**Benchtop screw-driving robot with two work tables**

**Who needs it and why**
- Small electronics shops and training labs drive screws by hand. They miss some and overtighten others.
- They order from our catalogue and install it themselves, so it arrives complete.
- We expect to sell 200 a year.

**What it must do**
- Take screws from bulk and drive them into work on two tables.
- Run a different screw size at each table at the same time.
- Handle M2 to M4 machine screws up to 20 mm long, in steel, stainless steel and brass.
- Tighten to any set torque from 0.25 to 1.5 N·m.
- Drive 2,400 screws an hour with both tables running.
- Return to a taught point within 0.05 mm.

**Work and fixtures**
- Each table carries 8 kg.
- Every point of a 180 × 200 mm fixture can be reached.
- Screw positions lie 40 to 90 mm above the table.
- Customers' fixtures bolt to M4 threads on a 20 mm grid.

**Where it stands**
- On a bench, within 1,150 mm wide, 800 mm deep and 900 mm high.
- No more than 100 kg.
- 230 V single phase, 1,200 W.
- Compressed air at 0.4 to 0.6 MPa through an 8 mm tube.

**Safety and handling**
- Emergency stop to IEC 60204-1, category 1, within reach of both tables.
- Dropped screws must not reach live parts.
- A hand leaning on the machine with 100 N must not jam a table.
- An earth point for a wrist strap at each side.

**Open**
- Processes and suppliers are the designer's choice.

The designer's answer:

**What the rate and the screws decide**

One screw means a pick, a sideways move of about 136 mm, a descent, the driving and the way back. At 10 m/s² sideways and 300 mm/s vertically this takes about 1.7 s before any settling. One head would give at most 2,100 screws an hour, and it could not hold two screw sizes. So each table gets its own head and its own screw presenter.

A magnetic bit drops stainless steel and brass. Blowing screws down a tube lets short ones tumble. Suction handles all of them.

**Tables that move under a fixed bridge**

The heads could ride on a bridge that moves fore and aft. That bridge with its heads would weigh about 30 kg, and both heads would share one fore-and-aft position. Instead the bridge stands still and each table slides 300 mm under it. A table with its load is about 10 kg.

Each bit travels from 19 to 319 mm off centre. The table's centre lies at 169 mm and the pickup at 305 mm, so one 300 mm stroke serves both. With both bits over their tables' inner edges they are 132 mm apart. The controller keeps them at least 110 mm apart.

**Four equal belt drives**

X and Y use the same 60 mm closed-loop stepper, 24-tooth pulley and 9 mm steel-cord belt. One turn moves 72 mm, so 800 mm/s is 667 rpm. Half of the motor's 1.9 N·m is left there: 0.95 N·m / 11.46 mm = 83 N, rated at 80 N. That gives a 7.4 kg head about 10 m/s² and a loaded table about 8 m/s².

Each span is set to 60 N. At the 115 N peak the slack side still keeps 60 − 57.5 = 2.5 N. The price is 120 N on the motor shaft, 18.5 mm from the motor's face; the motor is bought with a side-load rating of 260 N at 20 mm.

Both carriages share two 15 mm rails, 82 mm apart, with four blocks each. Each table runs on one 20 mm rail with two blocks. The 8 kg load and the bit's 56 N, 135 N together, at the table's edge give 135 × 103 / 20 ≈ 700 N at the rail's flanks, against blocks rated at 17.8 kN.

**Columns that resist sway**

If both heads accelerate the same way, the bridge is pushed with 230 N. A plain 16 mm plate for each column would let it sway 0.25 mm. Each column is therefore a milled channel, 25.5 mm deep, with I ≈ 81,000 mm⁴. With clamped ends the pair gives 2 × 12EI/L³ ≈ 2,550 N/mm, or 0.09 mm, which is gone once the heads stop. A brace inside each side frame leads the column's moment from the top flange into the web. The channel also carries the cables.

**Pressing down without crushing**

A belt on Z would need 0.34 N·m just to hold 3 kg. A ball screw of 10 mm lead needs about 0.05 N·m, and the motor's power-off brake holds 1 N·m. At 1,800 rpm the drive still pushes with 200 N.

The bought 200 W servo screwdriver floats 12 mm on its own short rail. Its spring adds 7 to 36 N to about 20 N of weight, so bit and nozzle together press with 27 to 56 N wherever Z stops within the float. An optical switch reads the float and finds raised screws.

**A nozzle that lets go of the screw**

A hardened tip slides round the bit and sleeves the screw's head. At 0.6 bar, suction pulls the tip inward with 0.06 × 26 mm² = 1.6 N. Its spring holds it out with 2.6 N. Where the head goes below the surface, the tip stops on the work and retreats up to 15 mm while the bit follows the screw. Tip, bit and the bronze cap that guides the tip are changed together for another screw size up to M3.

**Keeping loose screws out**

Each Y bed with two sheet guards forms a trough, closed off from the electrics. The guards stand 7 mm above the deck as kerbs. An aluminium strip covers the slide, and the saddle wraps round it. Between its end blocks the strip is 10 mm thick: under 100 N at mid-span it sags 0.4 mm, with 1 mm to the saddle below. At 8 mm it would sag 0.8 mm, and its own weight, paint and tolerances could use up the rest.

**Processes for 200 machines a year**

- Side frames and bridge beam are 6063 extrusions, milled only at seats and holes. Their sections are constant, and one die serves both side frames.
- Most other parts that locate rails, screws and motors are milled from 6061 and dowelled. The X, Y and Z rails lie against milled shoulders.
- Sheet covers and guards are laser-cut steel, 1.21 or 1.9 mm. The deck and the bridge's front cover are aluminium plate, 4.76 and 7.94 mm. The floor pan is folded from 2.03 mm aluminium sheet and weighs 2.2 kg, instead of 6 kg in steel.
- The sloping console has round corners and sunk port recesses. Sheet would need welding and grinding there, and a die-casting tool this wide is hard to justify. It is sand cast in A356 with 5 mm walls and 1.5° draft.
- Idler rollers, vacuum chambers, nozzle caps and tips are turned.

Motors, guides, ball screws, drives, screwdrivers, presenters, controls and pneumatics are bought.

**Power, stopping and cables**

Drives and supplies stand on the floor pan under three deck panels, cooled by two rear fans. Cables rise in the columns, run inside the beam and reach the heads through two drag chains of 49 mm bend radius.

Both stop buttons act on a safety relay. The axes brake first, and a loaded table needs 0.8 / 8 = 0.1 s. After 0.3 s two contactors cut the drive supply and the Z brakes close.

**Building and servicing**

1. Wire the floor pan, then add side frames with columns, and cross members.
2. Lower in the finished Y units. Fit console, rear panel and deck.
3. Add saddles, strips and tables, then the bridge with its X drives.
4. Hang the heads, slide the front cover in sideways through the carriages, and add the presenters.

Belts are tensioned with a spanner after taking off one cover. The nozzle cap unscrews by hand; tip, spring and bit then come out downward.

**Check against the brief**

- Screws from bulk: not shown yet. Each presenter has a hopper, but the 2.7 mm notches in its disc are too narrow for M3 and M4. Its 4 mm slot is too narrow for M4 shanks, and M2 heads, at most 4 mm wide, can fall through it. These sizes need discs and rails to match. The presenter's maker must also confirm a screw every 3 s.
- Two screw sizes at once: missed for now. Each table has its own head and presenter, but only one nozzle set is designed. An M3 disc for one presenter and an M3 nozzle set must be added. Its tip will be about 7 mm wide, so suction pulls with 0.06 × 38 = 2.3 N against the spring's 2.6 N; whether the tip stays out must be tested.
- Screws M2 to M4: missed in part. The M2.5 set is designed and the others are still to be drawn. The nozzle's 9.2 mm chamber has no room to sleeve an 8 mm M4 pan head. M4 needs a wider chamber and cap, and a spring worked out for the stronger suction.
- Length 20 mm: met; Z lifts 27.5 mm above the pickup.
- Stainless steel and brass: met for M2.5; suction on the tip's 3.6 mm bore holds with 0.06 × 10 mm² = 0.6 N, and a 20 mm screw weighs about 0.01 N. The other tips must be worked out likewise.
- Torque: met by the screwdriver, whose 0.2 to 1.8 N·m takes in the 0.25 to 1.5 N·m needed; bits for the larger screws are still to be chosen.
- 2,400 an hour: to be tested; about 4,200 before settling time.
- 0.05 mm repeatability: to be tested, also after a guard door has cut the drive supply and the axes have homed again. One encoder count is 72 / 4,000 = 0.018 mm.
- 8 kg a table: met; with the bit's force, at the table's edge, it puts about 700 N on the rail's flanks, and the blocks are rated at 17.8 kN.
- Fixture reach: met; the whole 206 × 220 mm table is covered. It lies 66 to 272 mm off centre, within the bit's 19 to 319 mm; lengthwise the bit reaches 136 and 164 mm from its middle, where 110 mm are needed.
- Work height: met; the nozzle's end moves from 31 to 131 mm above the table, which leaves room for a hanging 20 mm screw over 90 mm work.
- M4 grid: met except for 8 of 99 positions, left out near the table's own screws and the fixture's dowel holes. The buyer must still be asked whether fixtures can do without them.
- Size: met without the guard, 1,010 × 685 × about 800 mm, with gauge and mushroom buttons. The guard must keep within 1,150 × 800 × 900 mm.
- Mass: to be weighed with guard and lifting points; without them the parts add up to roughly 88 kg.
- Power: about 1,200 W with every axis at its rating, with no margin. The drives alone could take 48 V × 30 A = 1,440 W if every axis ran while both spindles tighten, but heads and tables stand still then. The spindles' 2 × 400 W and the controls' 24 V × 4 A = 96 W leave about 300 W for six holding motors and the supplies' losses. This peak must be measured; if it passes 1,200 W, the spindle drives' input limit must be lowered, and tightening takes longer.
- Air: met for the connection; the regulator takes an 8 mm tube and up to 0.8 MPa. Whether the ejectors still draw 0.6 bar at 0.4 MPa must be read from their maker's curve.
- Emergency stop: designed as category 1, with a button at each end of the console; to be tested.
- Dropped screws: to be tested.
- Leaning hand: to be tested. The hand bends the strip 0.8 × (8/10)³ = 0.4 mm. With the strip's own weight this leaves about 0.55 mm on its centre line and 0.5 mm at its edge, before paint and tolerances. Only 2 mm stay free between strip and table, so the manual lets fixture screws and dowels reach at most 10 mm into the table, where they don't stick out below it.
- Wrist-strap points: met, one at each side.

Weak spots: the machine is open, with no guard or light curtain, so a hand can reach a moving head. Heads and tables need a guard whose interlocked doors act on the safety relay. It has no lifting handles; at roughly 88 kg it needs lifting points from which a crane can hang it level. Their places depend on the guard's weight and on how the slings pass it. Of the 12 kg left, the guard's 2 m² or so of 3 mm polycarbonate take 2 × 3.6 = 7 kg. Its frame, the doors' fittings and the lifting points must keep within the other 5 kg; a steel floor pan would leave them only about 1 kg. Only wipers and covers keep dirt off the guides.

The model that follows doesn't have the guard, the lifting points, the other nozzle sets and the presenters' discs and rails for other sizes yet. Its release waits for them; the power peak can be measured during trials.

design.py (build123d, millimetres) builds the pieces and their assembly, and ends with product, the parts list, where each made piece names the folder of its shop programs. Its other words: bodies: what moves as one, the first standing still; joins: how the copies of a body hold; joints: a tree, each at 0 in the pose drawn; stops: copies that meet at the end of a range; couples: gears, screws, belts and cables; springs: their two ends; cables: drawn only; order: each copy with the way it comes from, and how far; show: about six seconds of the product at work; slings: cloth or cord fast to two bodies; carries: the load of its use; yearly: how many are made in a year; spec: the ratings, loads, sizes and flows of such a product; drives: what moves each axis; tools: tool points with their payload. Part 1 of 5:

FILE: design.py
"""Benchtop twin-head, twin-table vacuum screw-driving robot."""

import math
from contextlib import contextmanager

from build123d import *


UP, DOWN, RIGHT, LEFT, REAR, FRONT = (0, 0, 1), (0, 0, -1), (1, 0, 0), (-1, 0, 0), (0, 1, 0), (0, -1, 0)
SIDES = {1: -1, 2: 1}  # station number: its side of the machine


def both(half):
    return (-half, half)


def grid(xs, ys, zs):
    """Every combination of the given coordinates, each a number or several."""
    xs, ys, zs = (v if isinstance(v, (tuple, list)) else (v,) for v in (xs, ys, zs))
    return [(x, y, z) for x in xs for y in ys for z in zs]


def row(count, pitch, *middles):
    """Evenly spaced coordinates about each middle."""
    return [m + (k - (count - 1) / 2) * pitch for m in middles or (0,) for k in range(count)]


# ---------------------------------------------------------------- stock and standards
THIN, THICK = 1.21, 1.9  # 18 and 14 gauge sheet; every bend has an inside radius of one thickness
DECK_T, FACE_T = 4.76, 7.94  # 3/16 and 5/16 inch aluminium plate
PAN_T = 2.03  # 0.080 inch aluminium sheet
PITCH = {3: 0.5, 4: 0.7, 5: 0.8, 6: 1, 8: 1.25}  # ISO metric coarse
CLEAR = {3: 3.4, 4: 4.5, 5: 5.5, 6: 6.6, 8: 9}  # ISO 273 medium
COUNTERBORE = {3: 6.2, 4: 7.8, 5: 9.5, 6: 11}
CAP_HEAD = {3: (5.5, 2.5), 4: (7, 3), 5: (8.5, 4), 6: (10, 5), 8: (13, 6)}  # ISO 4762: diameter, key
BUTTON_HEAD = {3: (5.7, 2), 4: (7.6, 2.5)}  # ISO 7380: diameter, key
CLINCH = {3: (4.2, 6.3, 1.5), 4: (5.4, 7.9, 2)}  # self-clinching nuts: hole, diameter, height
SUNK_HEAD = 2.24  # ISO 10642: head diameter over thread diameter
RUN_OUT = 3  # pitches of tap drill below a blind thread
LEAD_IN = 0.4
SHEET_EDGE = 0.3  # the break that is brushed onto laser-cut edges
DOWEL_D, DOWEL_L, DOWEL_TIGHT, DOWEL_EASY = 5, 12, 4.98, 5.03  # ISO 2338, and its two reamed holes
DATUM_W, DATUM_H = 2.5, 2  # the milled shoulder that a rail or guide block is pressed against

# Profile rails: rail width and height, hole pitch, screw, counterbore and its depth; block height, gap, width, length, steel length, holes along and across, thread depth
GUIDE_12 = dict(w=12, h=8, pitch=25, screw=3, bore=6, sink=4.5, top=13, gap=3, wide=27, long=45.4, steel=32.4, along=20, across=20, deep=3.5)
GUIDE_15 = dict(w=15, h=10, pitch=40, screw=3, bore=6, sink=4.5, top=16, gap=4, wide=32, long=42.1, steel=26.7, along=20, across=25, deep=4)
GUIDE_20 = dict(w=20, h=17.5, pitch=60, screw=5, bore=9.5, sink=8.5, top=30, gap=4.6, wide=44, long=77.5, steel=50.5, along=36, across=32, deep=6.5)

# Motor faces, NEMA 23 on Z and the 60 mm frame on X and Y: width, bolt square, bolt hole, pilot, shaft and its length
Z_MOTOR_FACE = MOTOR_W, MOTOR_BOLTS, MOTOR_HOLE, MOTOR_PILOT, MOTOR_SHAFT, MOTOR_SHAFT_L = 56.4, 47.14, 5.1, 38.1, 8, 21
BELT_MOTOR_FACE = BELT_MOTOR_W, BELT_MOTOR_BOLTS, BELT_MOTOR_HOLE, BELT_MOTOR_PILOT, BELT_SHAFT, BELT_SHAFT_L = 60, 50, 4.5, 36, 10, 24
MOTOR_SEAT, BELT_MOTOR_SEAT = (pilot + 0.1 for pilot in (MOTOR_PILOT, BELT_MOTOR_PILOT))
MOTOR_FLANGE, MOTOR_SEAT_DEEP, MOTOR_WALL = 5, 2, 8
BELT_MOTOR_L, Z_MOTOR_L, ENCODER_L, BRAKE_L = 76, 56, 18, 28

# ---------------------------------------------------------------- travels
X_TRAVEL, Y_TRAVEL, Z_UP, Z_DOWN = 300, 300, 33, 67
DRIVER_FLOAT, NOZZLE_FLOAT = 12, 15
HEAD_X, HEAD_HOME_X = 60, 319

# ---------------------------------------------------------------- base
BASE_W, BASE_H, BASE_L, BASE_FRONT, BASE_EDGE_R = 780, 160, 506, 14, 10
FOOT_D, FOOT_SOLE_D, FOOT_H, FOOT_PLATE_T, FOOT_STUD = 40, 33.6, 20, 2, 23
DECK_Z, BASE_REAR = FOOT_H + BASE_H, BASE_FRONT + BASE_L
SIDE_WEB, SIDE_TOP_W, SIDE_TOP_T, SIDE_LEDGE_W, SIDE_SOLE_W, SIDE_SOLE_T = 5, 36, 10, 50, 65, 8
SIDE_FEET = grid(-45, (50, 484), 0)
EARTH_SOCKET = (-22, 38, BASE_H)
CROSS_T, CROSS_H, CROSS_L, CROSS_TOP = 12, 41, BASE_W - 2 * SIDE_WEB, BASE_H - DECK_T
CROSS_YS, CROSS_SCREW_ZS = (CROSS_T / 2, BASE_L - CROSS_T / 2), (-14, -32)  # from the base's front; from the member's top
DECK_W, SIDE_DECK_W, SIDE_DECK_X = 239, 135, 286  # three panels, whose edges meet the kerbs of the Y units
DECK_SCREW_XS = (*both(347), *both(225), *both(113))
STAND_SCREWS = grid(both(41), 69, DECK_T)  # they take the stand of a central presenter
PAN_W, PAN_LIP = 760, 22
PAN_SCREW_X, PAN_SCREW_YS, PAN_LIP_SCREW_Z = 333, row(4, 140, 230), 14
PAN_VENTS = grid(row(39, 12), 32, 0)
PANEL_SCREW_XS, PANEL_SCREW_DROP = (*both(300), *both(107)), 8  # the rear panel on its cross member
FAN_W, FAN_T, FAN_BOLTS, FAN_XS, FAN_Z = 80, 25, 71.5, both(48), 72
INLET_AT, INLET_CUT, INLET_BOLTS = (290, 70), (27.5, 32), 40  # IEC 60320 C14 with fuse
PAN_EARTH, PANEL_EARTH, DECK_EARTH, SIDE_DECK_EARTH = (290, 420, 0), (250, 0, 70), (80, 110, 0), (0, 200, 0)
FASCIA_EARTH, CHIN_EARTH, EARTH_WASHER_T, LUG_T = (373, 0, 44), (-125, -20, THIN), 0.5, 0.8

# ---------------------------------------------------------------- fascia
FASCIA_RUN, FASCIA_SKIRT, FASCIA_WALL, FASCIA_DRAFT = 58, 20, 5, 1.5
FASCIA_CORNER_W, FASCIA_CORNER_BACK, FASCIA_EDGE_R = 50, 25, 2.5
FASCIA_DEPTH = BASE_FRONT + FASCIA_RUN
FASCIA_LEAN = math.degrees(math.atan2(FASCIA_RUN, BASE_H - FASCIA_SKIRT))
SLOPE = Plane(Pos(0, -BASE_FRONT - FASCIA_RUN / 2, (BASE_H + FASCIA_SKIRT) / 2) * Rot(90 - FASCIA_LEAN, 0, 0))
FASCIA_SCREW_XS = (*both(325), *both(250))  # under the side decks
FASCIA_TOP_SCREWS = grid(FASCIA_SCREW_XS, 0, CROSS_TOP - PANEL_SCREW_DROP)
FASCIA_LOW_SCREWS = grid((*both(320), *both(140)), 8 - FASCIA_DEPTH, 0)
SCREEN, SCREEN_CUT, SCREEN_CUT_R, SCREEN_GLASS, SCREEN_PROUD = (204, 146), (192, 138), 3.5, (156, 86), 6
BUTTON_ROW, BUTTON_HOLE, STOP_X = 15, 22.4, 330  # IEC 60947-5-1 mounting holes
BUTTON_XS = {"Blue": 156, "Yellow": 213, "Green": 270}
RECESS_X, RECESS_W, RECESS_H, RECESS_DEEP, RECESS_WALL, RECESS_R = 238, 115, 19, 10, 2, 2.7
PORT_XS, PORT_Y, PORT_Z, PORT_R = (212, 264), RECESS_DEEP - FASCIA_DEPTH, 9.5, 1.7
USB_CUT, USB_BOLTS, SERIAL_CUT, SERIAL_BOLTS, ROCKER_CUT = (17, 10), 30, (19, 11), 25, (19.4, 13)  # USB A, DE-9, 21 x 15 rocker
ROCKER_RELIEF_D, ROCKER_RELIEF_IN = 2, 0.6  # corner reliefs under its rim
CHIN_W, CHIN_LAP, CHIN_SCREW_X = 760, 20, 355  # the sheet under the fascia

# ---------------------------------------------------------------- belt drive, the same on X and Y
# Its origin is the motor's axis on the face that carries it; x runs to the idler and z to the carriage.
BELT_PITCH, BELT_W, BELT_TEETH, PULLEY_TEETH = 3, 9, {"x": 312, "y": 280}, 24  # HTD 3M, cut from the roll
BELT_LAND, BELT_BACK, BELT_TOOTH, BELT_Z = 0.38, 0.8, 1.15, 10.5
PULLEY_R = PULLEY_TEETH * BELT_PITCH / (2 * math.pi)
PULLEY_FLANGE_D, PULLEY_FACE, PULLEY_L, PULLEY_HOLE = 26, 10.3, 12.7, 28
IDLER_X = {axis: (teeth - PULLEY_TEETH) * BELT_PITCH / 2 for axis, teeth in BELT_TEETH.items()}
IDLER_D, IDLER_BORE, IDLER_BEARING, IDLER_WEB, IDLER_WEB_D, IDLER_SHIM = 19.8, 10.99, (5, 11, 5), 2, 9.8, 1  # bearing 685 in an M7 seat
IDLER_PIN_D, IDLER_PIN_HOLE = 4.99, 4.97  # ISO 2338 h8: it slides in the inner rings, and is tight only in the fork
CARRIAGE_GAP = 30
FORK_W, FORK_H, FORK_GAP, FORK_THROAT, FORK_R, FORK_L, FORK_SCREW_XS, FORK_SLOT = 12, 22, 14.2, 15, 3.3, 49, (22, 31.5), 18
TENSIONER_X, TENSIONER, TENSIONER_SCREW_YS, TENSION_SCREW_Z = 57, (10, 24, 13), both(7.5), 8
CLAMP_L, CLAMP_H, CLAMP_HOME = 38, 25, 37.5
CLAMP_YS = (BELT_LAND - PULLEY_R, 4)
CLAMP_SCREW_XS, CLAMP_SCREW_Y, JAW_SCREW_XS, JAW_SCREW_Z = both(5), -3.5, both(11), 20
CLAMP_DOWEL_X = -14.5
JAW_T, JAW_STEP, JAW_H, GROOVE_W, GROOVE_DEEP = 4, 1.1, 20, 2, 1.25
BUFFER_D, BUFFER_H, LONG_BUFFER_H, BUFFER_STUD = 10, 10, 15, 10
FORK_NOSE = FORK_THROAT + 4  # the clamp stays clear of it through the buffers' stroke
STOP_BLOCK_X, STOP_BLOCK_L, STOP_BLOCK_YS, STOP_BLOCK_H = CLAMP_HOME + X_TRAVEL + CLAMP_L / 2 + LONG_BUFFER_H, 38, (-8.5, 7), 28
STOP_BLOCK_SCREWS, STOP_BLOCK_DOWEL, STOP_BLOCK_BUFFERS = grid((21, 32), 0, 0), (6, 2, 0), grid(0, CLAMP_SCREW_Y, (11.5, 23.5))
FORK_SCREWS, TENSIONER_SCREWS = grid(FORK_SCREW_XS, 0, 0), grid(TENSIONER_X, TENSIONER_SCREW_YS, 0)  # from the idler
SENSOR_H, SENSOR_BOLTS, SENSOR_EAR = 12, 19, 2
FLAG_W, FLAG_L, FLAG_REACH, FLAG_BOLTS, FLAG_LONG, FLAG_SHORT = 14, 16.5, 12.5, 6.5, 22, 14

# ---------------------------------------------------------------- Y units; the origin is the middle of the rail's seat
TABLE_X, TABLE_Y, TABLE, TABLE_R, TABLE_TOP = 169, 125, (206, 220, 10), 6, 216
TABLE_GRID = [p for p in grid(row(9, 20), row(11, 20), TABLE[2]) if not (abs(p[0]) in (40, 60) and abs(p[1]) == 20)]
TABLE_SCREWS, TABLE_CORNER_HOLES, TABLE_FIXTURE_DOWELS = (both(58), both(25)), (both(73), both(91)), (both(42), both(16))
TABLE_DOWELS = [(58, 10), (-58, -10)]
TABLE_SLOT_YS, TABLE_SLOT_L, TABLE_SLOT_W = both(50), 31, 10
BED_XS, BED_L, BED_T, BED_Z = (-47.5, 72), BASE_L - 2 * CROSS_T, 16, 153
BED_SCREW_XS, BED_DOWEL_XS, BED_DOWEL_L = {FRONT: (-29, 62), REAR: (-29, -7)}, {FRONT: (-41, 24), REAR: (-41, 5)}, CROSS_T + DOWEL_L // 2
BED_EARTH, Y_SENSOR_WAY = (-25, -175, -BED_T), (5, 22)
GUARD_L, GUARD_FOOT, GUARD_ROOF, KERB_TOP, GUARD_SCREW_YS = BED_L - 1, -14, 20.5, 34, row(4, 120, -20)
BED_Y = BASE_FRONT + BASE_L / 2
Y_RAIL_L, Y_RAIL_HOLES, Y_BLOCKS = 480, 8, row(2, 80, -8)
Y_MOTOR_X, Y_MOTOR_Y, Y_SENSOR_X = 41, 210, -40
Y_MOTOR_POCKET, Y_POCKET_R = [(Y_MOTOR_X + reach, Y_MOTOR_Y + reach, z) for reach, z in ((-BELT_MOTOR_W / 2 - 1, -BED_T), (42, -MOTOR_WALL))], 6.5
Y_DRIVE = Pos(Y_MOTOR_X, Y_MOTOR_Y, 0) * Rot(0, 0, -90)
SADDLE_Y, SADDLE_T, SADDLE_W, SADDLE_WINGS, SADDLE_GAP = TABLE_Y - BED_Y, 10, 50, (132, 76), 102
SADDLE_ENDS = (BUFFER_H - BED_L / 2 - SADDLE_Y, BED_L / 2 - BUFFER_H - Y_TRAVEL - SADDLE_Y)
SADDLE_H = TABLE_TOP - TABLE[2] - BED_Z - CARRIAGE_GAP
SADDLE_KEEL, SADDLE_REBATE = 92, KERB_TOP + 1 - CARRIAGE_GAP
Y_CLAMP = Y_MOTOR_Y - CLAMP_HOME - Y_TRAVEL - SADDLE_Y
STRIP_W, STRIP_H, STRIP_T, STRIP_RISE, STRIP_END_T, STRIP_SCREW_XS, STRIP_SCREW_Z = 98, 22, 10, 2, 4.5, both(34), 13  # it rises between the end blocks
END_BLOCK, END_BLOCK_SCREW_XS = (STRIP_W, CROSS_T, DECK_T + STRIP_H - STRIP_END_T), both(26)
Y_BUFFERS = grid(row(4, 13), CROSS_T / 2, BED_Z + CARRIAGE_GAP + SADDLE_T / 2 - DECK_Z + DECK_T)  # on the end block

# ---------------------------------------------------------------- columns and bridge
BRIDGE_W, BRIDGE_H, BRIDGE_FRONT, BRIDGE_Z, BRIDGE_SCREW_ZS = 770, 120, 408, 615, both(36)
COLUMN_W, COLUMN_D, COLUMN_Y, COLUMN_T = 28, 90, 475, 16
COLUMN_H, COLUMN_X, COLUMN_PLATE_D = BRIDGE_Z - BRIDGE_H / 2 - DECK_Z, BRIDGE_W / 2 - COLUMN_W + COLUMN_T / 2, 86.5
COLUMN_COVER_Y = COLUMN_Y - COLUMN_PLATE_D / 2 - THIN + COLUMN_D / 2
COLUMN_SCREW_ZS = (14, 185, 356)
COLUMN_XS, COLUMN_SLOT_YS = (-COLUMN_T / 2, 17.5), (-13, 33)  # over its two flanges, and between them
COLUMN_FOOT_BOLTS, COLUMN_FOOT_DOWELS = [(9, -34, 0), *grid(0, row(3, 14, 11), 0)], both(36)
COLUMN_TOP_BOLTS, COLUMN_TOP_DOWELS = (3, 35), (14, 24)
BRACE_W, BRACE_T, BRACE_FOOT, BRACE_Y = 44, 12, 14, COLUMN_Y - 21 - BASE_FRONT  # in the side frame
BRACE_TOP_SCREWS, BRACE_WEB_SCREWS = [(-43, BRACE_Y, CROSS_TOP), (-17, BRACE_Y, BASE_H)], grid(0, BRACE_Y, (24, 118))
DUCT_X, DUCT_W, DUCT_YS = 378, 10, (466, 519)  # the cable way up each column
GUSSET_L, GUSSET_T, GUSSET_Y, GUSSET_TIP, GUSSET_KNEE, GUSSET_R, GUSSET_SCREW, GUSSET_GRIP = 78, 30, 453, 3, (52, 12), 75, 42, 8
END_PLATE_T, END_POCKET_DEEP, END_POCKET_TOP = 12, 9.5, 45
BEAM_L, BEAM_Y, BEAM_DEPTH, BEAM_FLANGE, BEAM_LIP, BEAM_LIP_T = BRIDGE_W - 2 * END_PLATE_T, 458, 108, 6, 28, 2.5
RIB_Z, RIB_W, RIB_H = 41, 17, CARRIAGE_GAP - GUIDE_15["top"]
BEAM_END_SCREWS, BEAM_CABLE_SLOT = (-3, both(RIB_Z)), (44, 52)
REAR_COVER_SCREWS = (row(4, 220), both((BRIDGE_H - BEAM_FLANGE) / 2))
X_RAIL_L, X_RAIL_HOLES, X_BLOCKS = 740, 18, both(23)
X_MOTOR_X, X_BELT_Z, X_SENSOR = 327, 17, (-348, -2.5)
X_TURN = {1: Rot(90, 0, 0), 2: Rot(0, 180, 0) * Rot(90, 0, 0)}  # the second drive is the first, upside down
X_DRIVE = Pos(-X_MOTOR_X, X_BELT_Z, 0)
X_CLAMP = HEAD_HOME_X - X_MOTOR_X + CLAMP_HOME
CARRIAGE, CARRIAGE_T, CARRIAGE_GATE = (BEAM_L - 2 * (HEAD_HOME_X + BUFFER_H), 148, 23), 10, BRIDGE_H + 4
X_BUFFER_ZS, HEAD_BUFFER_ZS = row(3, 18), both(60)  # on the end plates, and between the carriages
HEAD_BOLTS, HEAD_DOWELS = (both(37), both(68)), [(20, 68), (-20, -68)]
CHAIN_H, CHAIN_W, CHAIN_PITCH, CHAIN_R, CHAIN_Y, CHAIN_WALL, CHAIN_BAR = 20, 56, 20, 49, 494, 3, 2.5
CHAIN_FIXED_X, CHAIN_BEND_X, CHAIN_MOVING_X, CHAIN_SCREW_YS = 32, 232, 72, both(15)
REGULATOR_X, REGULATOR_Z, REGULATOR_OUT, REGULATOR_BOLTS = -279, 600, 22, (both(14), 28)
AIR_HOLE_XS, GROMMET_HOLE, GRIP_HOLE, KEY_HOLE, X_SENSOR_WAY, FEED_HOLE = (-200, -170), 10, 8, 9, -22, (467, 277)

# ---------------------------------------------------------------- head; the origin is the foot of the back plate's front face
HOUSING_W, HOUSING_H, HOUSING_D, HOUSING_SCREW_ZS = 94, 326, 78, (16, 241)
BACK_W, BACK_H, BACK_T = 91, 324, 10
HEAD_Y, HEAD_Z = BEAM_Y - CARRIAGE_GAP - CARRIAGE[2] - BACK_T, 470
Z_RAIL_L, Z_RAIL_HOLES, Z_RAIL_Z, Z_BLOCKS = 200, 8, 112, (25, 73)  # blocks from the slide's foot
SCREW_Y, SCREW_D, SCREW_LEAD = -37, 12, 10
NUT_D, NUT_FLANGE_D, NUT_FLANGE_T, NUT_FLATS, NUT_BOLTS = 24, 40, 10, 30, 32 * math.sqrt(0.5)  # flanged nut on a 32 bolt circle
FOOT_BLOCK_T, FOOT_BEARING, SEAT_PLAY = 10, (6, 13, 5), 0.02  # bearing 686; H7 once anodised
THRUST_Z, THRUST_W, THRUST_H, THRUST_NIP, THRUST_BEARING, THRUST_TUNNEL = 160, 70, 18, 0.1, (8, 22, 7), (36, 22)  # two bearings 708
SUPPORT_SCREW_XS, SUPPORT_DOWEL_XS, RETAINER, RETAINER_SCREWS = both(30.5), both(22.5), (40, 28), (both(14), both(9))
PAD_D, PAD_H, PAD_POCKET = 12, 6, (15, 3)  # the pocket leaves the pad room to bulge
FOOT_PADS, THRUST_PADS = grid(both(25), 14, FOOT_BLOCK_T), grid(both(26.5), 22.5, 0)  # on their blocks
COUPLING_Z, COUPLING_L, LOCK_SPACER, LOCK_NUT_H = 187, 25, 2, 6.5
MOTOR_PLATE_Z, MOTOR_PLATE_SCREW_XS, MOTOR_PLATE_DOWEL_XS = 213, both(12), both(27)
SLIDE_Z, SLIDE_W, SLIDE_NECK, SLIDE_SHOULDER, SLIDE_H, PLATE_T = 80, 62, 32, 44, 96, 8
BLOCK_SINK = 5  # counterbore over a size 12 block
SLIDE_FRONT = -GUIDE_12["top"] - PLATE_T
YOKE_H, YOKE_D, WING_X, WING_W, WING_H, WING_D, YOKE_SCREW_ZS = 30, 44, 25, 12, 46, 16, (7, 23)
Z_SENSOR_X, Z_SENSOR_Z, Z_FLAG_Z = -38.5, 146, 37.5
TOOL_Y, TOOL_W, TOOL_H, TOOL_SCREW_ZS = -70, 88, 126, (44, 72)
FLOAT_RAIL_L, FLOAT_RAIL_HOLES, FLOAT_BLOCKS, FLOAT_SENSOR_X, FLOAT_SENSOR_Z, FLOAT_FLAG_Z = 120, 5, (30, 78), -24, 112, 100
POST_X, SPARE_POST_X, SPRING_NOTCH, WASHER_T = 22, -39, (14, 20), 0.8
FLOAT_LEAD_X, FLOAT_LEAD_Z = -28.5, 27
BAR_W, BAR_TOP, BAR_SHOULDER, BAR_FOOT = 24, 108, 10, -99
BAR_Y = TOOL_Y - PLATE_T - GUIDE_12["top"]
BIT_OUT = 35  # from the float bar's front to the bit
BIT_Y = BAR_Y - PLATE_T - BIT_OUT
DRIVER_W, DRIVER_Z, DRIVER_FLANGE, DRIVER_CASE, DRIVER_CAP, DRIVER_EDGE = 62, -4, 11, 120, 6, 3
DRIVER_BOLTS, DRIVER_PILOT = 70 * math.sqrt(0.5), 50  # 60 mm servo flange
SOCKET_H, PLUG_H = 12, 60
MOUNT_H, MOUNT_LUG_W, MOUNT_SCREW_XS, MOUNT_SCREW_ZS = 24, 14, both(7), (-8, -19)
MOUNT_DOWEL_ZS, HOLDER_DOWEL_ZS = (-4.5, -19.5), (5, 39)
MOUNT_LUG_TOP, POST_Y = -DRIVER_FLOAT - DRIVER_Z, TOOL_Y - PLATE_T / 2
HOLDER_W, HOLDER_H, HOLDER_LEG_T, HOLDER_LEG_H, HOLDER_SCREW_Z = 22, 10, 10, 44, 27
CHAMBER_D, CHAMBER_H, CHAMBER_NUT_FLATS, CHAMBER_NUT_H = 20, 27, 14, 4  # its height takes in the cap
CHAMBER_ROOM, CHAMBER_PORT_Z, CHAMBER_FLAT, SPIGOT_H, PILOT_PLAY = 9.2, -6, 9, 8, 0.03
NOZZLE_THREAD, NOZZLE_PITCH, THREAD_CHAMFER, THREAD_RELIEF = 12, 1, 0.65, (10.6, 1.5)  # M12 x 1 at both ends of the chamber
CAP_H, CAP_L, CAP_PILOT, CAP_EDGE = 4, 13, (13, 2.5), 0.2
TIP_D, TIP_OUT = 5.8, 30
TIP_BORE, TIP_COLLAR, TIP_COLLAR_D, RUNNING_PLAY = 3.6, 1.5, 8.8, 0.02
TIP_POCKET, TIP_MOUTH = (4.6, 1.5), 5.2  # for the 4.5 x 1.8 head of an ISO 7048 M2.5 screw
BIT_D, BIT_L, BIT_NECK, BIT_TOP = 4, 120, (3, 60), -31
BIT_FLAT, BIT_GROOVE, BIT_BALL_R, BIT_BUSH = (1, 6), (2.5, -10), 1, (4, 8, 6)  # 4 mm half-moon shank; bush ISO 2795
FLOAT_SPRING = dict(wire=1, outer=8, active_coils=12, free_length=35, fitted_length=DRIVER_FLOAT + SPRING_NOTCH[1])
SPIGOT_TOP = HOLDER_H + CHAMBER_NUT_H + NOZZLE_PITCH
COLLAR_Z, BUSH_Z = CAP_L - CHAMBER_H, SPIGOT_TOP - BIT_BUSH[2]
NOZZLE_SPRING = dict(wire=0.5, outer=7.6, active_coils=7, free_length=32, fitted_length=BUSH_Z - COLLAR_Z - TIP_COLLAR)
LEAD_D, CLIP_T, CLIP_REACH = 7, 1.2, 11.5
FILTER_X, FILTER_Z, FILTER_D, FILTER_SCREW_X, FILTER_BOLTS = 72, 267, 22, 36, 12
BOX_SCREW_XS, JUNCTION_Z, TUBE_Z, WAY_X = both(18), 232, 285, 38.5
BRACKET_W, BRACKET_LIP, BRACKET_SCREW_DROP = 60, 20, 13
BRACKET_Z = BRIDGE_Z + BRIDGE_H / 2 + 2 * CHAIN_R - HEAD_Z

# ---------------------------------------------------------------- presenters and their shelves; x runs outward from the presenter's nose
PRESENTER_X, PRESENTER_L, PRESENTER_W, PRESENTER_H, NOSE_L, NOSE_H, PICKUP = 293, 198, 110, 149, 74, 78, 12
PRESENTER_Y, PRESENTER_SCREW_XS = HEAD_Y + BIT_Y, (25, 75)
ARM, ARM_X, ARM_Z, ARM_FRONT = (20, 18), 396, 206, -65
ARM_PAD, ARM_PAD_Y, ARM_BOLT_ZS, ARM_DOWEL_ZS = (22, 70), COLUMN_Y - 25, (0, 52), (13, 39)  # its root on the column
SHELF_XS, SHELF_W, SHELF_T, SHELF_SCREW_YS = (ARM_X - ARM[0] / 2 - PRESENTER_X, 207), 96, 11, both(30)
TRAY_XS, TRAY_T, TRAY_SCREW_XS = (-10, 212), 10, (130, 185)
TRAY_Z = ARM_Z + ARM[1] / 2 + SHELF_T + TRAY_T
TAB, TAB_XS, TAB_BOLTS = (65, 8, 27), (38, 139), 40
EAR_W, EAR_DIP, END_STOP_BOLTS, TRAY_PLAY = 26, 12, 84, 0.2
TAB_Y = (PRESENTER_W + TAB[1]) / 2 + TRAY_PLAY
END_STOP_XS = (-TAB[1] / 2 - TRAY_PLAY, PRESENTER_L + TAB[1] / 2 + TRAY_PLAY)

# ---------------------------------------------------------------- electrics on the floor pan, from its front edge
# Every terminal, and the foot screws of every drive and supply, lie under a deck panel, clear of the Y units.
DRIVE, SPINDLE_DRIVE, SHUNT, SHUNT_AT = (34, 118, 76), (40, 118, 80), (34, 100, 60), (295, 345)
DRIVES_AT = {"spindle": (305, 100), "z": (262, 100), "x": (305, 228), "y": (262, 228)}
SUPPLY_48, SUPPLY_24 = (85, 322, 43), (97, 181, 32)  # over their foot plates
SUPPLY_48_AT, SUPPLY_24_AT = Pos(93, 340) * Rot(0, 0, -90), Pos(-162, 340) * Rot(0, 0, 90)
DIN_L, DIN_X, DIN_YS, DIN_H, DIN_SCREW_XS, DIN_STEP = 240, 12, (100, 225), 7.5, both(115), 20  # EN 60715 top hat, 35 x 7.5
# Each unit's rail, the places of its copies, and its size
DIN_UNITS = {"PLC": (0, [-17], (150, 90, 70)), "Earth block": (0, [90], (62, 50, 40)), "Safety relay": (1, [-83], (22.5, 96, 80)),
             "Terminal row": (1, [-40], (62, 50, 40)), "Contactor": (1, [14.5, 60.5], (45, 70, 70)), "Breaker": (1, [102], (36, 82, 68))}
BOARD, BOARD_AT, BOARD_HOLES, BOARD_LIFT = (120, 80, 1.6), (0, 432), (both(55), both(35)), 10
BOARD_SOCKETS = {"presenter 1": (-45.5, 30), "brake 1": (-34.5, 30), "head 1": (-19.5, 30), "fan 1": (-5, 30), "fan 2": (5, 30), "head 2": (19.5, 30), "brake 2": (34.5, 30), "presenter 2": (45.5, 30),
                 "supply": (-42, -30), "screen": (-14, -30), "relay": (-2, -30), "PLC": (26, -30)}


# ================================================================ features
CUT = Mode.SUBTRACT
ON_BASE = (Align.CENTER, Align.CENTER, Align.MIN)
UNDER_TOP = (Align.CENTER, Align.CENTER, Align.MAX)


def facing(point, out, along=None):
    """A place whose z points along out."""
    return Plane(origin=point, x_dir=along, z_dir=out).location


def carried(place, points):
    return [tuple((place * Pos(*p)).position) for p in points]


def turned(place, way):
    return tuple(round(v, 6) + 0.0 for v in (place * Pos(*way)).position - place.position)


def slab(xs, ys, zs, mode=Mode.ADD):
    """A block between two values on each axis."""
    with Locations((sum(xs) / 2, sum(ys) / 2, sum(zs) / 2)):
        Box(*(abs(b - a) for a, b in (xs, ys, zs)), mode=mode)


def rod(d, zs, at=(0, 0), mode=Mode.ADD):
    """An upright cylinder between two heights."""
    with Locations((*at, min(zs))):
        Cylinder(d / 2, abs(zs[1] - zs[0]), align=ON_BASE, mode=mode)


def bosses(d, height, out, points):
    with Locations(*[facing(p, out) for p in points]):
        Cylinder(d / 2, height, align=ON_BASE)


def drilled(d, depth, out, points):
    """Holes into the face that looks along out."""
    with Locations(*[facing(p, out) for p in points]):
        Cylinder(d / 2, depth, align=UNDER_TOP, mode=CUT)


def countersunk(d, mouth, out, points):
    with Locations(*[facing(p, out) for p in points]):
        Cone(d / 2, mouth / 2, (mouth - d) / 2, align=UNDER_TOP, mode=CUT)


def tapped(size, depth, out, points):
    """Blind threads, with the tap drill running on below."""
    drilled(size, depth, out, points)
    drilled(round(size - PITCH[size] + 0.01, 1), depth + RUN_OUT * PITCH[size], out, points)


def tapped_through(size, depth, out, points):
    drilled(size, depth, out, points)


def clearance(size, depth, out, points, sink=0):
    drilled(CLEAR[size], depth, out, points)
    if sink:
        drilled(COUNTERBORE[size], sink, out, points)


def clinch_holes(size, out, points, t=THICK):
    drilled(CLINCH[size][0], t, out, points)


def seat(d, depth, out, points):
    """Reamed or bored holes with a lead-in."""
    drilled(d, depth, out, points)
    countersunk(d, d + 2 * LEAD_IN, out, points)


def drill_points(d, depth, out, points):
    with Locations(*[facing(p, out) * Pos(0, 0, -depth) for p in points]):
        Cone(0, d / 2, 0.3 * d, align=UNDER_TOP, mode=CUT)


def dowel_holes(d, out, points):
    seat(d, DOWEL_L / 2 + 0.5, out, points)
    pilot, depth = round(d - 0.15, 1), DOWEL_L / 2 + 1.3
    drilled(pilot, depth, out, points)
    drill_points(pilot, depth, out, points)


def folded(t, xs, ys, flanges):
    """A sheet on z = 0 of these outside sizes, with flanges {side: height, or (height, from, to)} folded up, or down if the height is negative."""
    flat_x = (xs[0] + 2 * t * (LEFT in flanges), xs[1] - 2 * t * (RIGHT in flanges))
    flat_y = (ys[0] + 2 * t * (FRONT in flanges), ys[1] - 2 * t * (REAR in flanges))
    slab(flat_x, flat_y, (0, t))
    for side, flange in flanges.items():
        height, *span = flange if isinstance(flange, tuple) else (flange, *(flat_y if side[0] else flat_x))
        root = (flat_x[side[0] > 0], sum(span) / 2, 0) if side[0] else (sum(span) / 2, flat_y[side[1] > 0], 0)
        with BuildSketch(Plane(origin=root, x_dir=side, z_dir=Vector(side).cross(Vector(UP)))) as section:
            with BuildLine():
                RadiusArc((0, 0), (2 * t, 2 * t), -2 * t)
                Polyline((2 * t, 2 * t), (2 * t, abs(height)), (t, abs(height)), (t, 2 * t))
                RadiusArc((t, 2 * t), (0, t), t)
                Line((0, t), (0, 0))
            make_face()
            if height < 0:
                mirror(about=Plane.XZ.offset(-t / 2), mode=Mode.REPLACE)
        extrude(section.sketch, (span[1] - span[0]) / 2, both=True)


def deburr(sheet, t, edge):
    """Breaks both sides of a sheet's outline and slots; screw holes and the steps in bend reliefs stay square. An edge of 0 leaves it as cut."""
    if edge:
        cuts = sheet.faces().filter_by(lambda face: 2 * face.area < t * sum(e.length for e in face.edges()))
        skins = sheet.faces() - cuts
        rims = {e for e in cuts.edges() if not e.is_closed and (e.geom_type != GeomType.LINE or e.length > 3 * t)}
        chamfer([e for e in skins.edges() if e in rims], edge)


def prism(plane, corners, span, mode=Mode.ADD):
    """An outline of corners (u, v) or (u, v, radius), extruded between two offsets from its plane."""
    with BuildSketch(plane.offset(span[0])) as outline:
        Polygon(*[c[:2] for c in corners], align=None)
        for u, v, radius in (c for c in corners if len(c) == 3):
            fillet(outline.vertices().sort_by_distance((u, v, 0))[0], radius)
    extrude(outline.sketch, span[1] - span[0], dir=plane.z_dir, mode=mode)


def symmetric(half):
    """The right half of an outline, followed by its mirror image."""
    return [*half, *[(-c[0], *c[1:]) for c in reversed(half)]]


def rounded(size, radius, at=(0, 0)):
    return [(at[0] + u * size[0] / 2, at[1] + v * size[1] / 2, radius) for u, v in ((1, -1), (1, 1), (-1, 1), (-1, -1))]


def square(pitch, z=0):
    return grid(both(pitch / 2), both(pitch / 2), z)


def belt_drive_holes(place, wall, axis):
    """The motor's pilot, and the threads for idler fork and tensioner."""
    top, back = turned(place, UP), turned(place, DOWN)
    drilled(PULLEY_HOLE, MOTOR_WALL, top, [place.position])
    seat(BELT_MOTOR_SEAT, MOTOR_SEAT_DEEP, back, carried(place, [(0, 0, -MOTOR_WALL)]))
    tapped_through(4, wall, top, carried(place * Pos(IDLER_X[axis], 0, 0), FORK_SCREWS + TENSIONER_SCREWS))


# ================================================================ base
SIDE_SECTION = [(0, 0, 1), (0, BASE_H, BASE_EDGE_R), (-SIDE_TOP_W, BASE_H), (-SIDE_TOP_W, CROSS_TOP), (-SIDE_LEDGE_W, CROSS_TOP, 0.5), (-SIDE_LEDGE_W, BASE_H - SIDE_TOP_T, 0.5),
                (-SIDE_WEB, BASE_H - SIDE_TOP_T, 1), (-SIDE_WEB, SIDE_SOLE_T, 3), (-SIDE_SOLE_W, SIDE_SOLE_T, 0.5), (-SIDE_SOLE_W, 0, 0.5)]


def make_right_side_frame():
    """An extruded channel; the origin is its outer, front, lower corner."""
    edge, column_y = BASE_W / 2, COLUMN_Y - BASE_FRONT
    web_screws = grid(0, CROSS_YS, [CROSS_TOP + z for z in CROSS_SCREW_ZS]) + BRACE_WEB_SCREWS
    bolts, (slot_front, slot_rear) = carried(Pos(COLUMN_X - edge, column_y, BASE_H), COLUMN_FOOT_BOLTS), COLUMN_SLOT_YS
    with BuildPart() as frame:
        prism(Plane.XZ, SIDE_SECTION, (-BASE_L, 0))
        for out, wall, points in ((RIGHT, SIDE_WEB, web_screws), (UP, SIDE_TOP_T, BRACE_TOP_SCREWS)):
            clearance(5, wall, out, points)
            countersunk(CLEAR[5], SUNK_HEAD * 5, out, points)
        clearance(8, SIDE_TOP_T, UP, bolts)
        seat(DOWEL_EASY, SIDE_TOP_T, UP, grid(COLUMN_X - edge, [column_y + y for y in COLUMN_FOOT_DOWELS], BASE_H))
        tapped_through(8, SIDE_TOP_T, UP, [EARTH_SOCKET])
        tapped_through(4, SIDE_TOP_T, UP, grid(DECK_SCREW_XS[1] - edge, CROSS_YS, BASE_H))
        prism(Plane.XY, rounded((DUCT_W, slot_rear - slot_front), 3.5, (DUCT_X - edge, column_y + (slot_front + slot_rear) / 2)), (BASE_H - SIDE_TOP_T, BASE_H), CUT)  # cable way
        prism(Plane.XY, rounded((16, 45), 7, bolts[2][:2]), (0, SIDE_SOLE_T), CUT)  # the column's bolts and their key pass here
        rod(14, (0, SIDE_SOLE_T), bolts[0][:2], CUT)
        tapped_through(8, SIDE_SOLE_T, DOWN, SIDE_FEET)
        tapped_through(4, SIDE_SOLE_T, DOWN, grid(PAN_SCREW_X - edge, PAN_SCREW_YS, 0) + [(CHIN_SCREW_X - edge, CHIN_LAP / 2, 0)])
    return frame.part


def mirrored(part):
    with BuildPart() as other:
        add(part)
        mirror(about=Plane.YZ, mode=Mode.REPLACE)
    return other.part


def make_left_side_frame():
    return mirrored(make_right_side_frame())


def bed_holes(xs, out):
    """Where the screws or dowels of both beds enter the outer face of a cross member."""
    return grid([s * TABLE_X + x for s in SIDES.values() for x in xs[out]], out[1] * CROSS_T / 2, BED_Z - BED_T / 2 - DECK_Z + DECK_T)


def make_cross_member(face):
    """The origin is the middle of its top."""
    step_x, step_z = BASE_W / 2 - SIDE_LEDGE_W - 3.5, DECK_T - SIDE_TOP_T - 1.2
    with BuildPart() as member:
        prism(Plane.XZ, symmetric([(CROSS_L / 2, -CROSS_H), (CROSS_L / 2, step_z), (step_x, step_z, 3.5), (step_x, 0)]), both(CROSS_T / 2))
        for out in (LEFT, RIGHT):
            tapped(5, 13, out, grid(out[0] * CROSS_L / 2, 0, CROSS_SCREW_ZS))
        tapped(4, 9, UP, grid([*DECK_SCREW_XS[2:], *[s * TABLE_X + x for s in SIDES.values() for x in END_BLOCK_SCREW_XS]], 0, 0))
        clearance(6, CROSS_T, face, bed_holes(BED_SCREW_XS, face), 6.5)
        seat(DOWEL_TIGHT, CROSS_T, face, bed_holes(BED_DOWEL_XS, face))
    return member.part


def make_front_cross_member():
    with BuildPart() as member:
        add(make_cross_member(FRONT))
        clearance(4, CROSS_T, FRONT, grid(FASCIA_SCREW_XS, -CROSS_T / 2, -PANEL_SCREW_DROP))
    return member.part


def make_rear_cross_member():
    with BuildPart() as member:
        add(make_cross_member(REAR))
        tapped_through(4, CROSS_T, REAR, grid(PANEL_SCREW_XS, CROSS_T / 2, -PANEL_SCREW_DROP))
    return member.part


def make_floor_pan(edge=SHEET_EDGE):
    """It carries the electrics, and takes in cooling air at the front.."""
    with BuildPart() as pan:
        folded(PAN_T, both(PAN_W / 2), (0, BASE_L), {FRONT: PAN_LIP, REAR: PAN_LIP})
        clearance(4, PAN_T, DOWN, grid(both(PAN_SCREW_X), PAN_SCREW_YS, 0))
        clearance(8, PAN_T, DOWN, [(side * (BASE_W / 2 + x), y, 0) for side in SIDES.values() for x, y, _ in SIDE_FEET])
        clinch_holes(4, FRONT, PAN_LIP_NUTS, PAN_T)
        for size, points in PAN_NUTS.items():
            clinch_holes(size, DOWN, points, PAN_T)
        with BuildSketch():
            with Locations(*PAN_VENTS):
                SlotOverall(40, 5, rotation=90)
        extrude(amount=PAN_T, mode=CUT)
        deburr(pan, PAN_T, edge)
    return pan.part


def unit_screws(size, z=0):
    return grid(0, both(size[1] / 2 - 5), z)


PAN_UNITS = [("48 V supply", SUPPLY_48, SUPPLY_48_AT), ("24 V supply", SUPPLY_24, SUPPLY_24_AT), ("Shunt regulator", SHUNT, Pos(*SHUNT_AT)),
             *[(*(("Spindle drive", SPINDLE_DRIVE) if axis == "spindle" else ("Stepper drive", DRIVE)), Pos(s * x, y)) for s in SIDES.values() for axis, (x, y) in DRIVES_AT.items()]]
DIN_SCREWS = grid([DIN_X + x for x in DIN_SCREW_XS], DIN_YS, 0)
PAN_NUTS = {3: carried(Pos(*BOARD_AT), grid(*BOARD_HOLES, 0)), 4: [p for _, size, at in PAN_UNITS for p in carried(at, unit_screws(size))] + DIN_SCREWS + [PAN_EARTH]}
PAN_LIP_NUTS = grid(PANEL_SCREW_XS, BASE_L - PAN_T, PAN_LIP_SCREW_Z)


def deck_panel(width, middle, earth, edge):
    with BuildPart() as panel:
        prism(Plane.XY, rounded((width, BASE_L), 1, (0, BASE_L / 2)), (0, DECK_T))
        clearance(4, DECK_T, DOWN, grid([x - middle for x in DECK_SCREW_XS if abs(x - middle) < width / 2], CROSS_YS, 0))
        tapped_through(4, DECK_T, DOWN, [earth])
        deburr(panel, DECK_T, edge)
    return panel.part


def make_deck(edge=SHEET_EDGE):
    """The middle panel, over the controller and the supplies."""
    with BuildPart() as deck:
        add(deck_panel(DECK_W, 0, DECK_EARTH, edge))
        tapped_through(4, DECK_T, UP, STAND_SCREWS)
    return deck.part


def make_side_deck(edge=SHEET_EDGE):
    """The panel over one side's drives."""
    return deck_panel(SIDE_DECK_W, SIDE_DECK_X, SIDE_DECK_EARTH, edge)


REAR_PANEL_SCREWS = grid(PANEL_SCREW_XS, THIN, (SIDE_SOLE_T + PAN_LIP_SCREW_Z, CROSS_TOP - PANEL_SCREW_DROP))
FAN_SCREWS = grid(row(2, FAN_BOLTS, *FAN_XS), THIN, row(2, FAN_BOLTS, FAN_Z))
INLET_SCREWS = grid(row(2, INLET_BOLTS, INLET_AT[0]), THIN, INLET_AT[1])


def make_rear_panel(edge=SHEET_EDGE):
    with BuildPart() as panel:
        prism(Plane.XZ, symmetric([(BASE_W / 2, 0, 2), (BASE_W / 2, BASE_H, BASE_EDGE_R)]), (-THIN, 0))
        with BuildSketch(Plane.XZ):
            for rise in row(9, 8):
                with Locations(*[(x, FAN_Z + rise) for x in FAN_XS]):
                    SlotOverall(round(2 * math.sqrt((FAN_W / 2 - 3) ** 2 - rise ** 2)), 5)
            with Locations(INLET_AT):
                RectangleRounded(*INLET_CUT, 2)
        extrude(amount=-THIN, mode=CUT)
        clearance(4, THIN, REAR, REAR_PANEL_SCREWS + FAN_SCREWS)
        clearance(3, THIN, REAR, INLET_SCREWS)
        clearance(4, THIN, FRONT, [PANEL_EARTH])
        deburr(panel, THIN, edge)
    return panel.part


def fascia_body(wall, back):
    """The fascia's outside, or with a wall the room in it, from y = back forward."""
    lean, draft = math.radians(FASCIA_LEAN), math.tan(math.radians(FASCIA_DRAFT))
    corner_r = (FASCIA_CORNER_W ** 2 + FASCIA_CORNER_BACK ** 2) / (2 * FASCIA_CORNER_BACK)
    front, knee, inset = wall - FASCIA_DEPTH, FASCIA_SKIRT - wall * math.tan(lean / 2), wall - back * draft
    top = BASE_H + 5
    with BuildPart() as body:
        with BuildSketch(Plane.XZ.offset(-back)):
            RectangleRounded(BASE_W - 2 * inset, 2 * (BASE_H - inset), BASE_EDGE_R - inset)
        extrude(amount=FASCIA_DEPTH + back, taper=FASCIA_DRAFT)
        prism(Plane.YZ, [(back, -wall), (back, top), (front + (top - knee) * math.tan(lean), top), (front, knee, 3), (front, -wall)], both(BASE_W), Mode.INTERSECT)
        fillet(body.edges().filter_by(Axis.X).sort_by(Axis.Z)[-2], FASCIA_EDGE_R)
        half = BASE_W / 2 - FASCIA_CORNER_W + corner_r - wall
        prism(Plane.XY, symmetric([(half, front, corner_r - wall), (half, back + 1)]), (-top, top), Mode.INTERSECT)
    return body.part


def fascia_room(back):
    """What the sand core keeps free."""
    with BuildPart() as room:
        add(fascia_body(FASCIA_WALL, back + 1))
        with BuildSketch(Plane.XZ.offset(-back - 1)):  # screw bosses
            with Locations(*[(x, z + 4) for x, _, z in FASCIA_TOP_SCREWS]):
                RectangleRounded(11, 19, 5)
            with Locations((FASCIA_EARTH[0] + 6, FASCIA_EARTH[2])):
                RectangleRounded(22, 9, 4)
        extrude(amount=FASCIA_DEPTH, taper=-FASCIA_DRAFT, mode=CUT)
        for x, y, _ in FASCIA_LOW_SCREWS:  # pads for the chin plate's screws
            with BuildSketch(Plane.XZ.offset(-y - 4.5)):
                with Locations((x, 0)):
                    RectangleRounded(9, 26, 4)
            extrude(amount=RECESS_DEEP, taper=-20, mode=CUT)
        for x in both(RECESS_X):  # pads behind the two recesses
            with BuildSketch(Plane.XZ.offset(-PORT_Y - RECESS_WALL)):
                with Locations((x, 0)):
                    RectangleRounded(RECESS_W + 6, 2 * RECESS_H + 6, 4)
            extrude(amount=RECESS_DEEP, taper=-20, mode=CUT)
    return room.part


def fascia_casting(back=0):
    """The shell as cast, with machining stock up to y = back."""
    with BuildPart() as shell:
        add(fascia_body(0, back))
        add(fascia_room(back), mode=CUT)
    return shell.part


PORT_CUTS = [(-PORT_XS[1], USB_CUT), (-PORT_XS[0], USB_CUT), (PORT_XS[0], SERIAL_CUT), (PORT_XS[1], ROCKER_CUT)]
PORT_SCREWS = grid(row(2, USB_BOLTS, -PORT_XS[1], -PORT_XS[0]) + row(2, SERIAL_BOLTS, PORT_XS[0]), PORT_Y, PORT_Z)
ROCKER_RELIEFS = grid(row(2, ROCKER_CUT[0] - 2 * ROCKER_RELIEF_IN, PORT_XS[1]), PORT_Y, row(2, ROCKER_CUT[1] - 2 * ROCKER_RELIEF_IN, PORT_Z))
BUTTON_PLACES = grid([s * x for s in SIDES.values() for x in (*BUTTON_XS.values(), STOP_X)], BUTTON_ROW, 0)


def make_fascia():
    """The sloping console; the origin is the middle of its lower rear edge."""
    with BuildPart() as fascia:
        add(fascia_casting())
        prism(SLOPE, rounded(SCREEN_CUT, SCREEN_CUT_R), (-FASCIA_WALL - 1, 1), CUT)
        drilled(BUTTON_HOLE, FASCIA_WALL + 1, SLOPE.z_dir, carried(SLOPE.location, BUTTON_PLACES))
        for x in both(RECESS_X):
            prism(Plane.XZ, rounded((RECESS_W, 2 * RECESS_H), RECESS_R, (x, 0)), (-PORT_Y, FASCIA_DEPTH + 1), CUT)  # round corners
        for x, cut in PORT_CUTS:
            prism(Plane.XZ, rounded(cut, PORT_R, (x, PORT_Z)), (-PORT_Y - RECESS_WALL - 0.5, -PORT_Y), CUT)
        drilled(ROCKER_RELIEF_D, RECESS_WALL + 0.5, FRONT, ROCKER_RELIEFS)
        clearance(3, RECESS_WALL, FRONT, PORT_SCREWS)
        tapped(4, 9.5, REAR, [*FASCIA_TOP_SCREWS, FASCIA_EARTH])
        tapped(4, 8, DOWN, FASCIA_LOW_SCREWS)
    return fascia.part


CHIN_SCREWS = FASCIA_LOW_SCREWS + grid(both(CHIN_SCREW_X), CHIN_LAP / 2, 0)


def make_chin_plate(edge=SHEET_EDGE):
    """It closes the fascia from below, and ties it to the side frames.."""
    front = 2 - FASCIA_DEPTH
    with BuildPart() as plate:
        prism(Plane.XY, symmetric([(BASE_W / 2 - FASCIA_CORNER_W + 14, front, 30), (CHIN_W / 2, front + 16, 3), (CHIN_W / 2, CHIN_LAP, 3)]), (0, THIN))
        clearance(4, THIN, DOWN, CHIN_SCREWS)
        clearance(4, THIN, UP, [CHIN_EARTH])
        deburr(plate, THIN, edge)
    return plate.part


# ================================================================ belt drive
def make_idler_fork():
    """The roller runs in its window; a hexagon screw draws it along its slot."""
    with BuildPart() as fork:
        prism(Plane.XY, [(FORK_L, -FORK_W / 2), (FORK_L, FORK_W / 2), (-FORK_NOSE, FORK_W / 2, 1), (-FORK_NOSE, -FORK_W / 2, 1)], (0, FORK_H))
        prism(Plane.XZ, rounded((2 * FORK_THROAT, FORK_GAP), FORK_R, (0, BELT_Z)), both(FORK_W), CUT)
        with BuildSketch():
            with Locations((sum(FORK_SCREW_XS) / 2, 0)):
                SlotOverall(FORK_SLOT, 5)
        extrude(amount=FORK_H, mode=CUT)
        seat(IDLER_PIN_HOLE, FORK_H, UP, [(0, 0, FORK_H)])
        tapped(4, 9, RIGHT, [(FORK_L, 0, TENSION_SCREW_Z)])
    return fork.part

def make_idler_roller():
    """A flanged roller, with a shoulder between its two bearings 685."""
    with BuildPart() as roller:
        rod(PULLEY_FLANGE_D, both(PULLEY_L / 2))
        rod(PULLEY_FLANGE_D, both(PULLEY_FACE / 2), mode=CUT)
        rod(IDLER_D, both(PULLEY_FACE / 2))
        rod(IDLER_WEB_D, both(PULLEY_L / 2), mode=CUT)
        for out in (UP, DOWN):
            seat(IDLER_BORE, (PULLEY_L - IDLER_WEB) / 2, out, [(0, 0, out[2] * PULLEY_L / 2)])
    return roller.part


def make_tensioner():
    with BuildPart() as block:
        Box(*TENSIONER, align=ON_BASE)
        clearance(4, TENSIONER[2], UP, grid(0, TENSIONER_SCREW_YS, TENSIONER[2]))
        clearance(4, TENSIONER[0], RIGHT, [(TENSIONER[0] / 2, 0, TENSION_SCREW_Z)])
    return block.part


def make_x_stop_block():
    """It stands inside the belt's loop, dowelled to the beam, and carries the two inner buffers."""
    with BuildPart() as block:
        slab((0, STOP_BLOCK_L), STOP_BLOCK_YS, (0, STOP_BLOCK_H))
        clearance(5, STOP_BLOCK_H, UP, carried(Pos(0, 0, STOP_BLOCK_H), STOP_BLOCK_SCREWS), 5.5)
        tapped(4, BUFFER_STUD + 1, LEFT, STOP_BLOCK_BUFFERS)
        dowel_holes(DOWEL_EASY, DOWN, [STOP_BLOCK_DOWEL])
    return block.part


CLAMP_GROOVES = row(12, BELT_PITCH)
CLAMP_FOOT, GROOVE_TOP = CARRIAGE_GAP - CLAMP_H, BELT_Z + BELT_W / 2 + 1.5


def make_belt_clamp():
    """It hangs from the carriage inside the loop; its grooves take six teeth of each end of the belt."""
    with BuildPart() as clamp:
        slab(both(CLAMP_L / 2), CLAMP_YS, (CLAMP_FOOT, CARRIAGE_GAP))
        with BuildSketch(Plane.XZ.offset(-CLAMP_YS[0])):
            with Locations(*[(x, 0) for x in CLAMP_GROOVES]):
                SlotOverall(2 * GROOVE_TOP, GROOVE_W, rotation=90)
        extrude(amount=-GROOVE_DEEP, mode=CUT)
        tapped(4, 8, UP, grid(CLAMP_SCREW_XS, CLAMP_SCREW_Y, CARRIAGE_GAP))
        tapped(3, 7.5, FRONT, grid(JAW_SCREW_XS, CLAMP_YS[0], JAW_SCREW_Z))
        dowel_holes(DOWEL_TIGHT, UP, [(CLAMP_DOWEL_X, CLAMP_SCREW_Y, CARRIAGE_GAP)])
    return clamp.part


def make_belt_jaw():
    """Its step is shallower than the belt's back is thick, so it squeezes the belt."""
    with BuildPart() as jaw:
        slab(both(CLAMP_L / 2), (-JAW_T, 0), (0, JAW_H))
        slab(both(CLAMP_L / 2), (-JAW_STEP, 0), (0, GROOVE_TOP - CLAMP_FOOT), CUT)
        clearance(3, JAW_T, REAR, grid(JAW_SCREW_XS, 0, JAW_SCREW_Z - CLAMP_FOOT))
    return jaw.part


FLAG_SCREWS = grid(-FLAG_REACH, both(FLAG_BOLTS / 2), 0)


def flag(height):
    """The blade stands on x = 0."""
    with BuildPart() as blade:
        folded(THIN, (-FLAG_L, THIN / 2), both(FLAG_W / 2), {RIGHT: height})
        clearance(3, THIN, DOWN, FLAG_SCREWS)
    return blade.part


def make_long_flag():
    return flag(FLAG_LONG)


def make_short_flag():
    return flag(FLAG_SHORT)


# ================================================================ Y units
def make_y_bed():
    """With its two guards it is a trough that shuts off the electrics below. The motor slides out sideways with its pulley.."""
    with BuildPart() as bed:
        slab(BED_XS, both(BED_L / 2), (-BED_T, 0))
        slab((-GUIDE_20["w"] / 2 - DATUM_W, -GUIDE_20["w"] / 2), both(Y_RAIL_L / 2 - 10), (0, DATUM_H))
        (x0, y0, z0), (x1, y1, z1) = Y_MOTOR_POCKET
        prism(Plane.XY, [(x0, y0, Y_POCKET_R), (x1, y0), (x1, y1), (x0, y1)], (z0, z1), CUT)
        belt_drive_holes(Y_DRIVE, BED_T, "y")
        slab((Y_MOTOR_X, BED_XS[1]), row(2, PULLEY_HOLE, Y_MOTOR_Y), (-BED_T, 0), CUT)
        tapped_through(4, MOTOR_WALL, UP, carried(Y_DRIVE, square(BELT_MOTOR_BOLTS)))
        tapped_through(5, BED_T, UP, grid(0, row(Y_RAIL_HOLES, GUIDE_20["pitch"]), 0))
        tapped(3, 8, UP, grid(Y_SENSOR_X, row(2, SENSOR_BOLTS, SADDLE_Y), 0))
        drilled(5.5, BED_T, UP, carried(Pos(Y_SENSOR_X, SADDLE_Y), [Y_SENSOR_WAY]))
        tapped(4, 8, DOWN, [BED_EARTH])
        for out, x in zip((LEFT, RIGHT), BED_XS):
            tapped(4, 8, out, grid(x, GUARD_SCREW_YS, -BED_T / 2))
        for out in (FRONT, REAR):
            tapped(6, 12.5, out, grid(BED_SCREW_XS[out], out[1] * BED_L / 2, -BED_T / 2))
            dowel_holes(DOWEL_EASY, out, grid(BED_DOWEL_XS[out], out[1] * BED_L / 2, -BED_T / 2))
    return bed.part


def make_y_side_guard():
    """Its top is a kerb 7 above the deck, which stops rolling screws and leaves a slot of 7 under the cover strip."""
    with BuildPart() as guard:
        prism(Plane.XY, rounded((KERB_TOP - GUARD_FOOT, GUARD_L), 1, ((KERB_TOP + GUARD_FOOT) / 2, 0)), (0, THIN))
        clearance(4, THIN, DOWN, grid(-BED_T / 2, GUARD_SCREW_YS, 0))
    return guard.part


def make_y_belt_guard():
    """It roofs the belt's return run and rises to the other kerb."""
    outside = BED_XS[1] + THIN
    with BuildPart() as guard:
        folded(THIN, (-BED_XS[0], outside), both(GUARD_L / 2), {LEFT: KERB_TOP - GUARD_ROOF, RIGHT: GUARD_FOOT - GUARD_ROOF - THIN})
        clearance(4, THIN, RIGHT, grid(outside, GUARD_SCREW_YS, -BED_T / 2 - GUARD_ROOF))
    return guard.part


SADDLE_SCREWS = grid(both(GUIDE_20["across"] / 2), row(2, GUIDE_20["along"], *Y_BLOCKS), SADDLE_T)
Y_FLAG = facing((Y_SENSOR_X, 0, 0), DOWN, LEFT)


def make_saddle():
    """Its wings pass over the kerbs and round the cover strip."""
    with BuildPart() as saddle:
        bx, (front, rear), (wx, wy) = SADDLE_W / 2, SADDLE_ENDS, (v / 2 for v in SADDLE_WINGS)
        prism(Plane.XY, symmetric([(bx, front, 3), (bx, -wy, 10), (wx, -wy, 2), (wx, wy, 2), (bx, wy, 10), (bx, rear, 3)]), (0, SADDLE_H))
        slab(both(SADDLE_GAP / 2), SADDLE_ENDS, (SADDLE_T, SADDLE_H), CUT)
        for side in SIDES.values():
            slab((side * SADDLE_KEEL / 2, side * wx), SADDLE_ENDS, (0, SADDLE_REBATE), CUT)
        seat(DOWEL_EASY, SADDLE_T, DOWN, [(Y_MOTOR_X + CLAMP_SCREW_Y, Y_CLAMP - CLAMP_DOWEL_X, 0)])
        clearance(5, SADDLE_T, UP, SADDLE_SCREWS, 5)
        clearance(4, SADDLE_T, UP, grid(Y_MOTOR_X + CLAMP_SCREW_Y, [Y_CLAMP + x for x in CLAMP_SCREW_XS], SADDLE_T), 4.5)
        tapped_through(3, SADDLE_T, DOWN, carried(Y_FLAG, FLAG_SCREWS))
        tapped(5, 10, UP, grid(*TABLE_SCREWS, SADDLE_H))
        dowel_holes(DOWEL_TIGHT, UP, [(x, y, SADDLE_H) for x, y in TABLE_DOWELS])
    return saddle.part
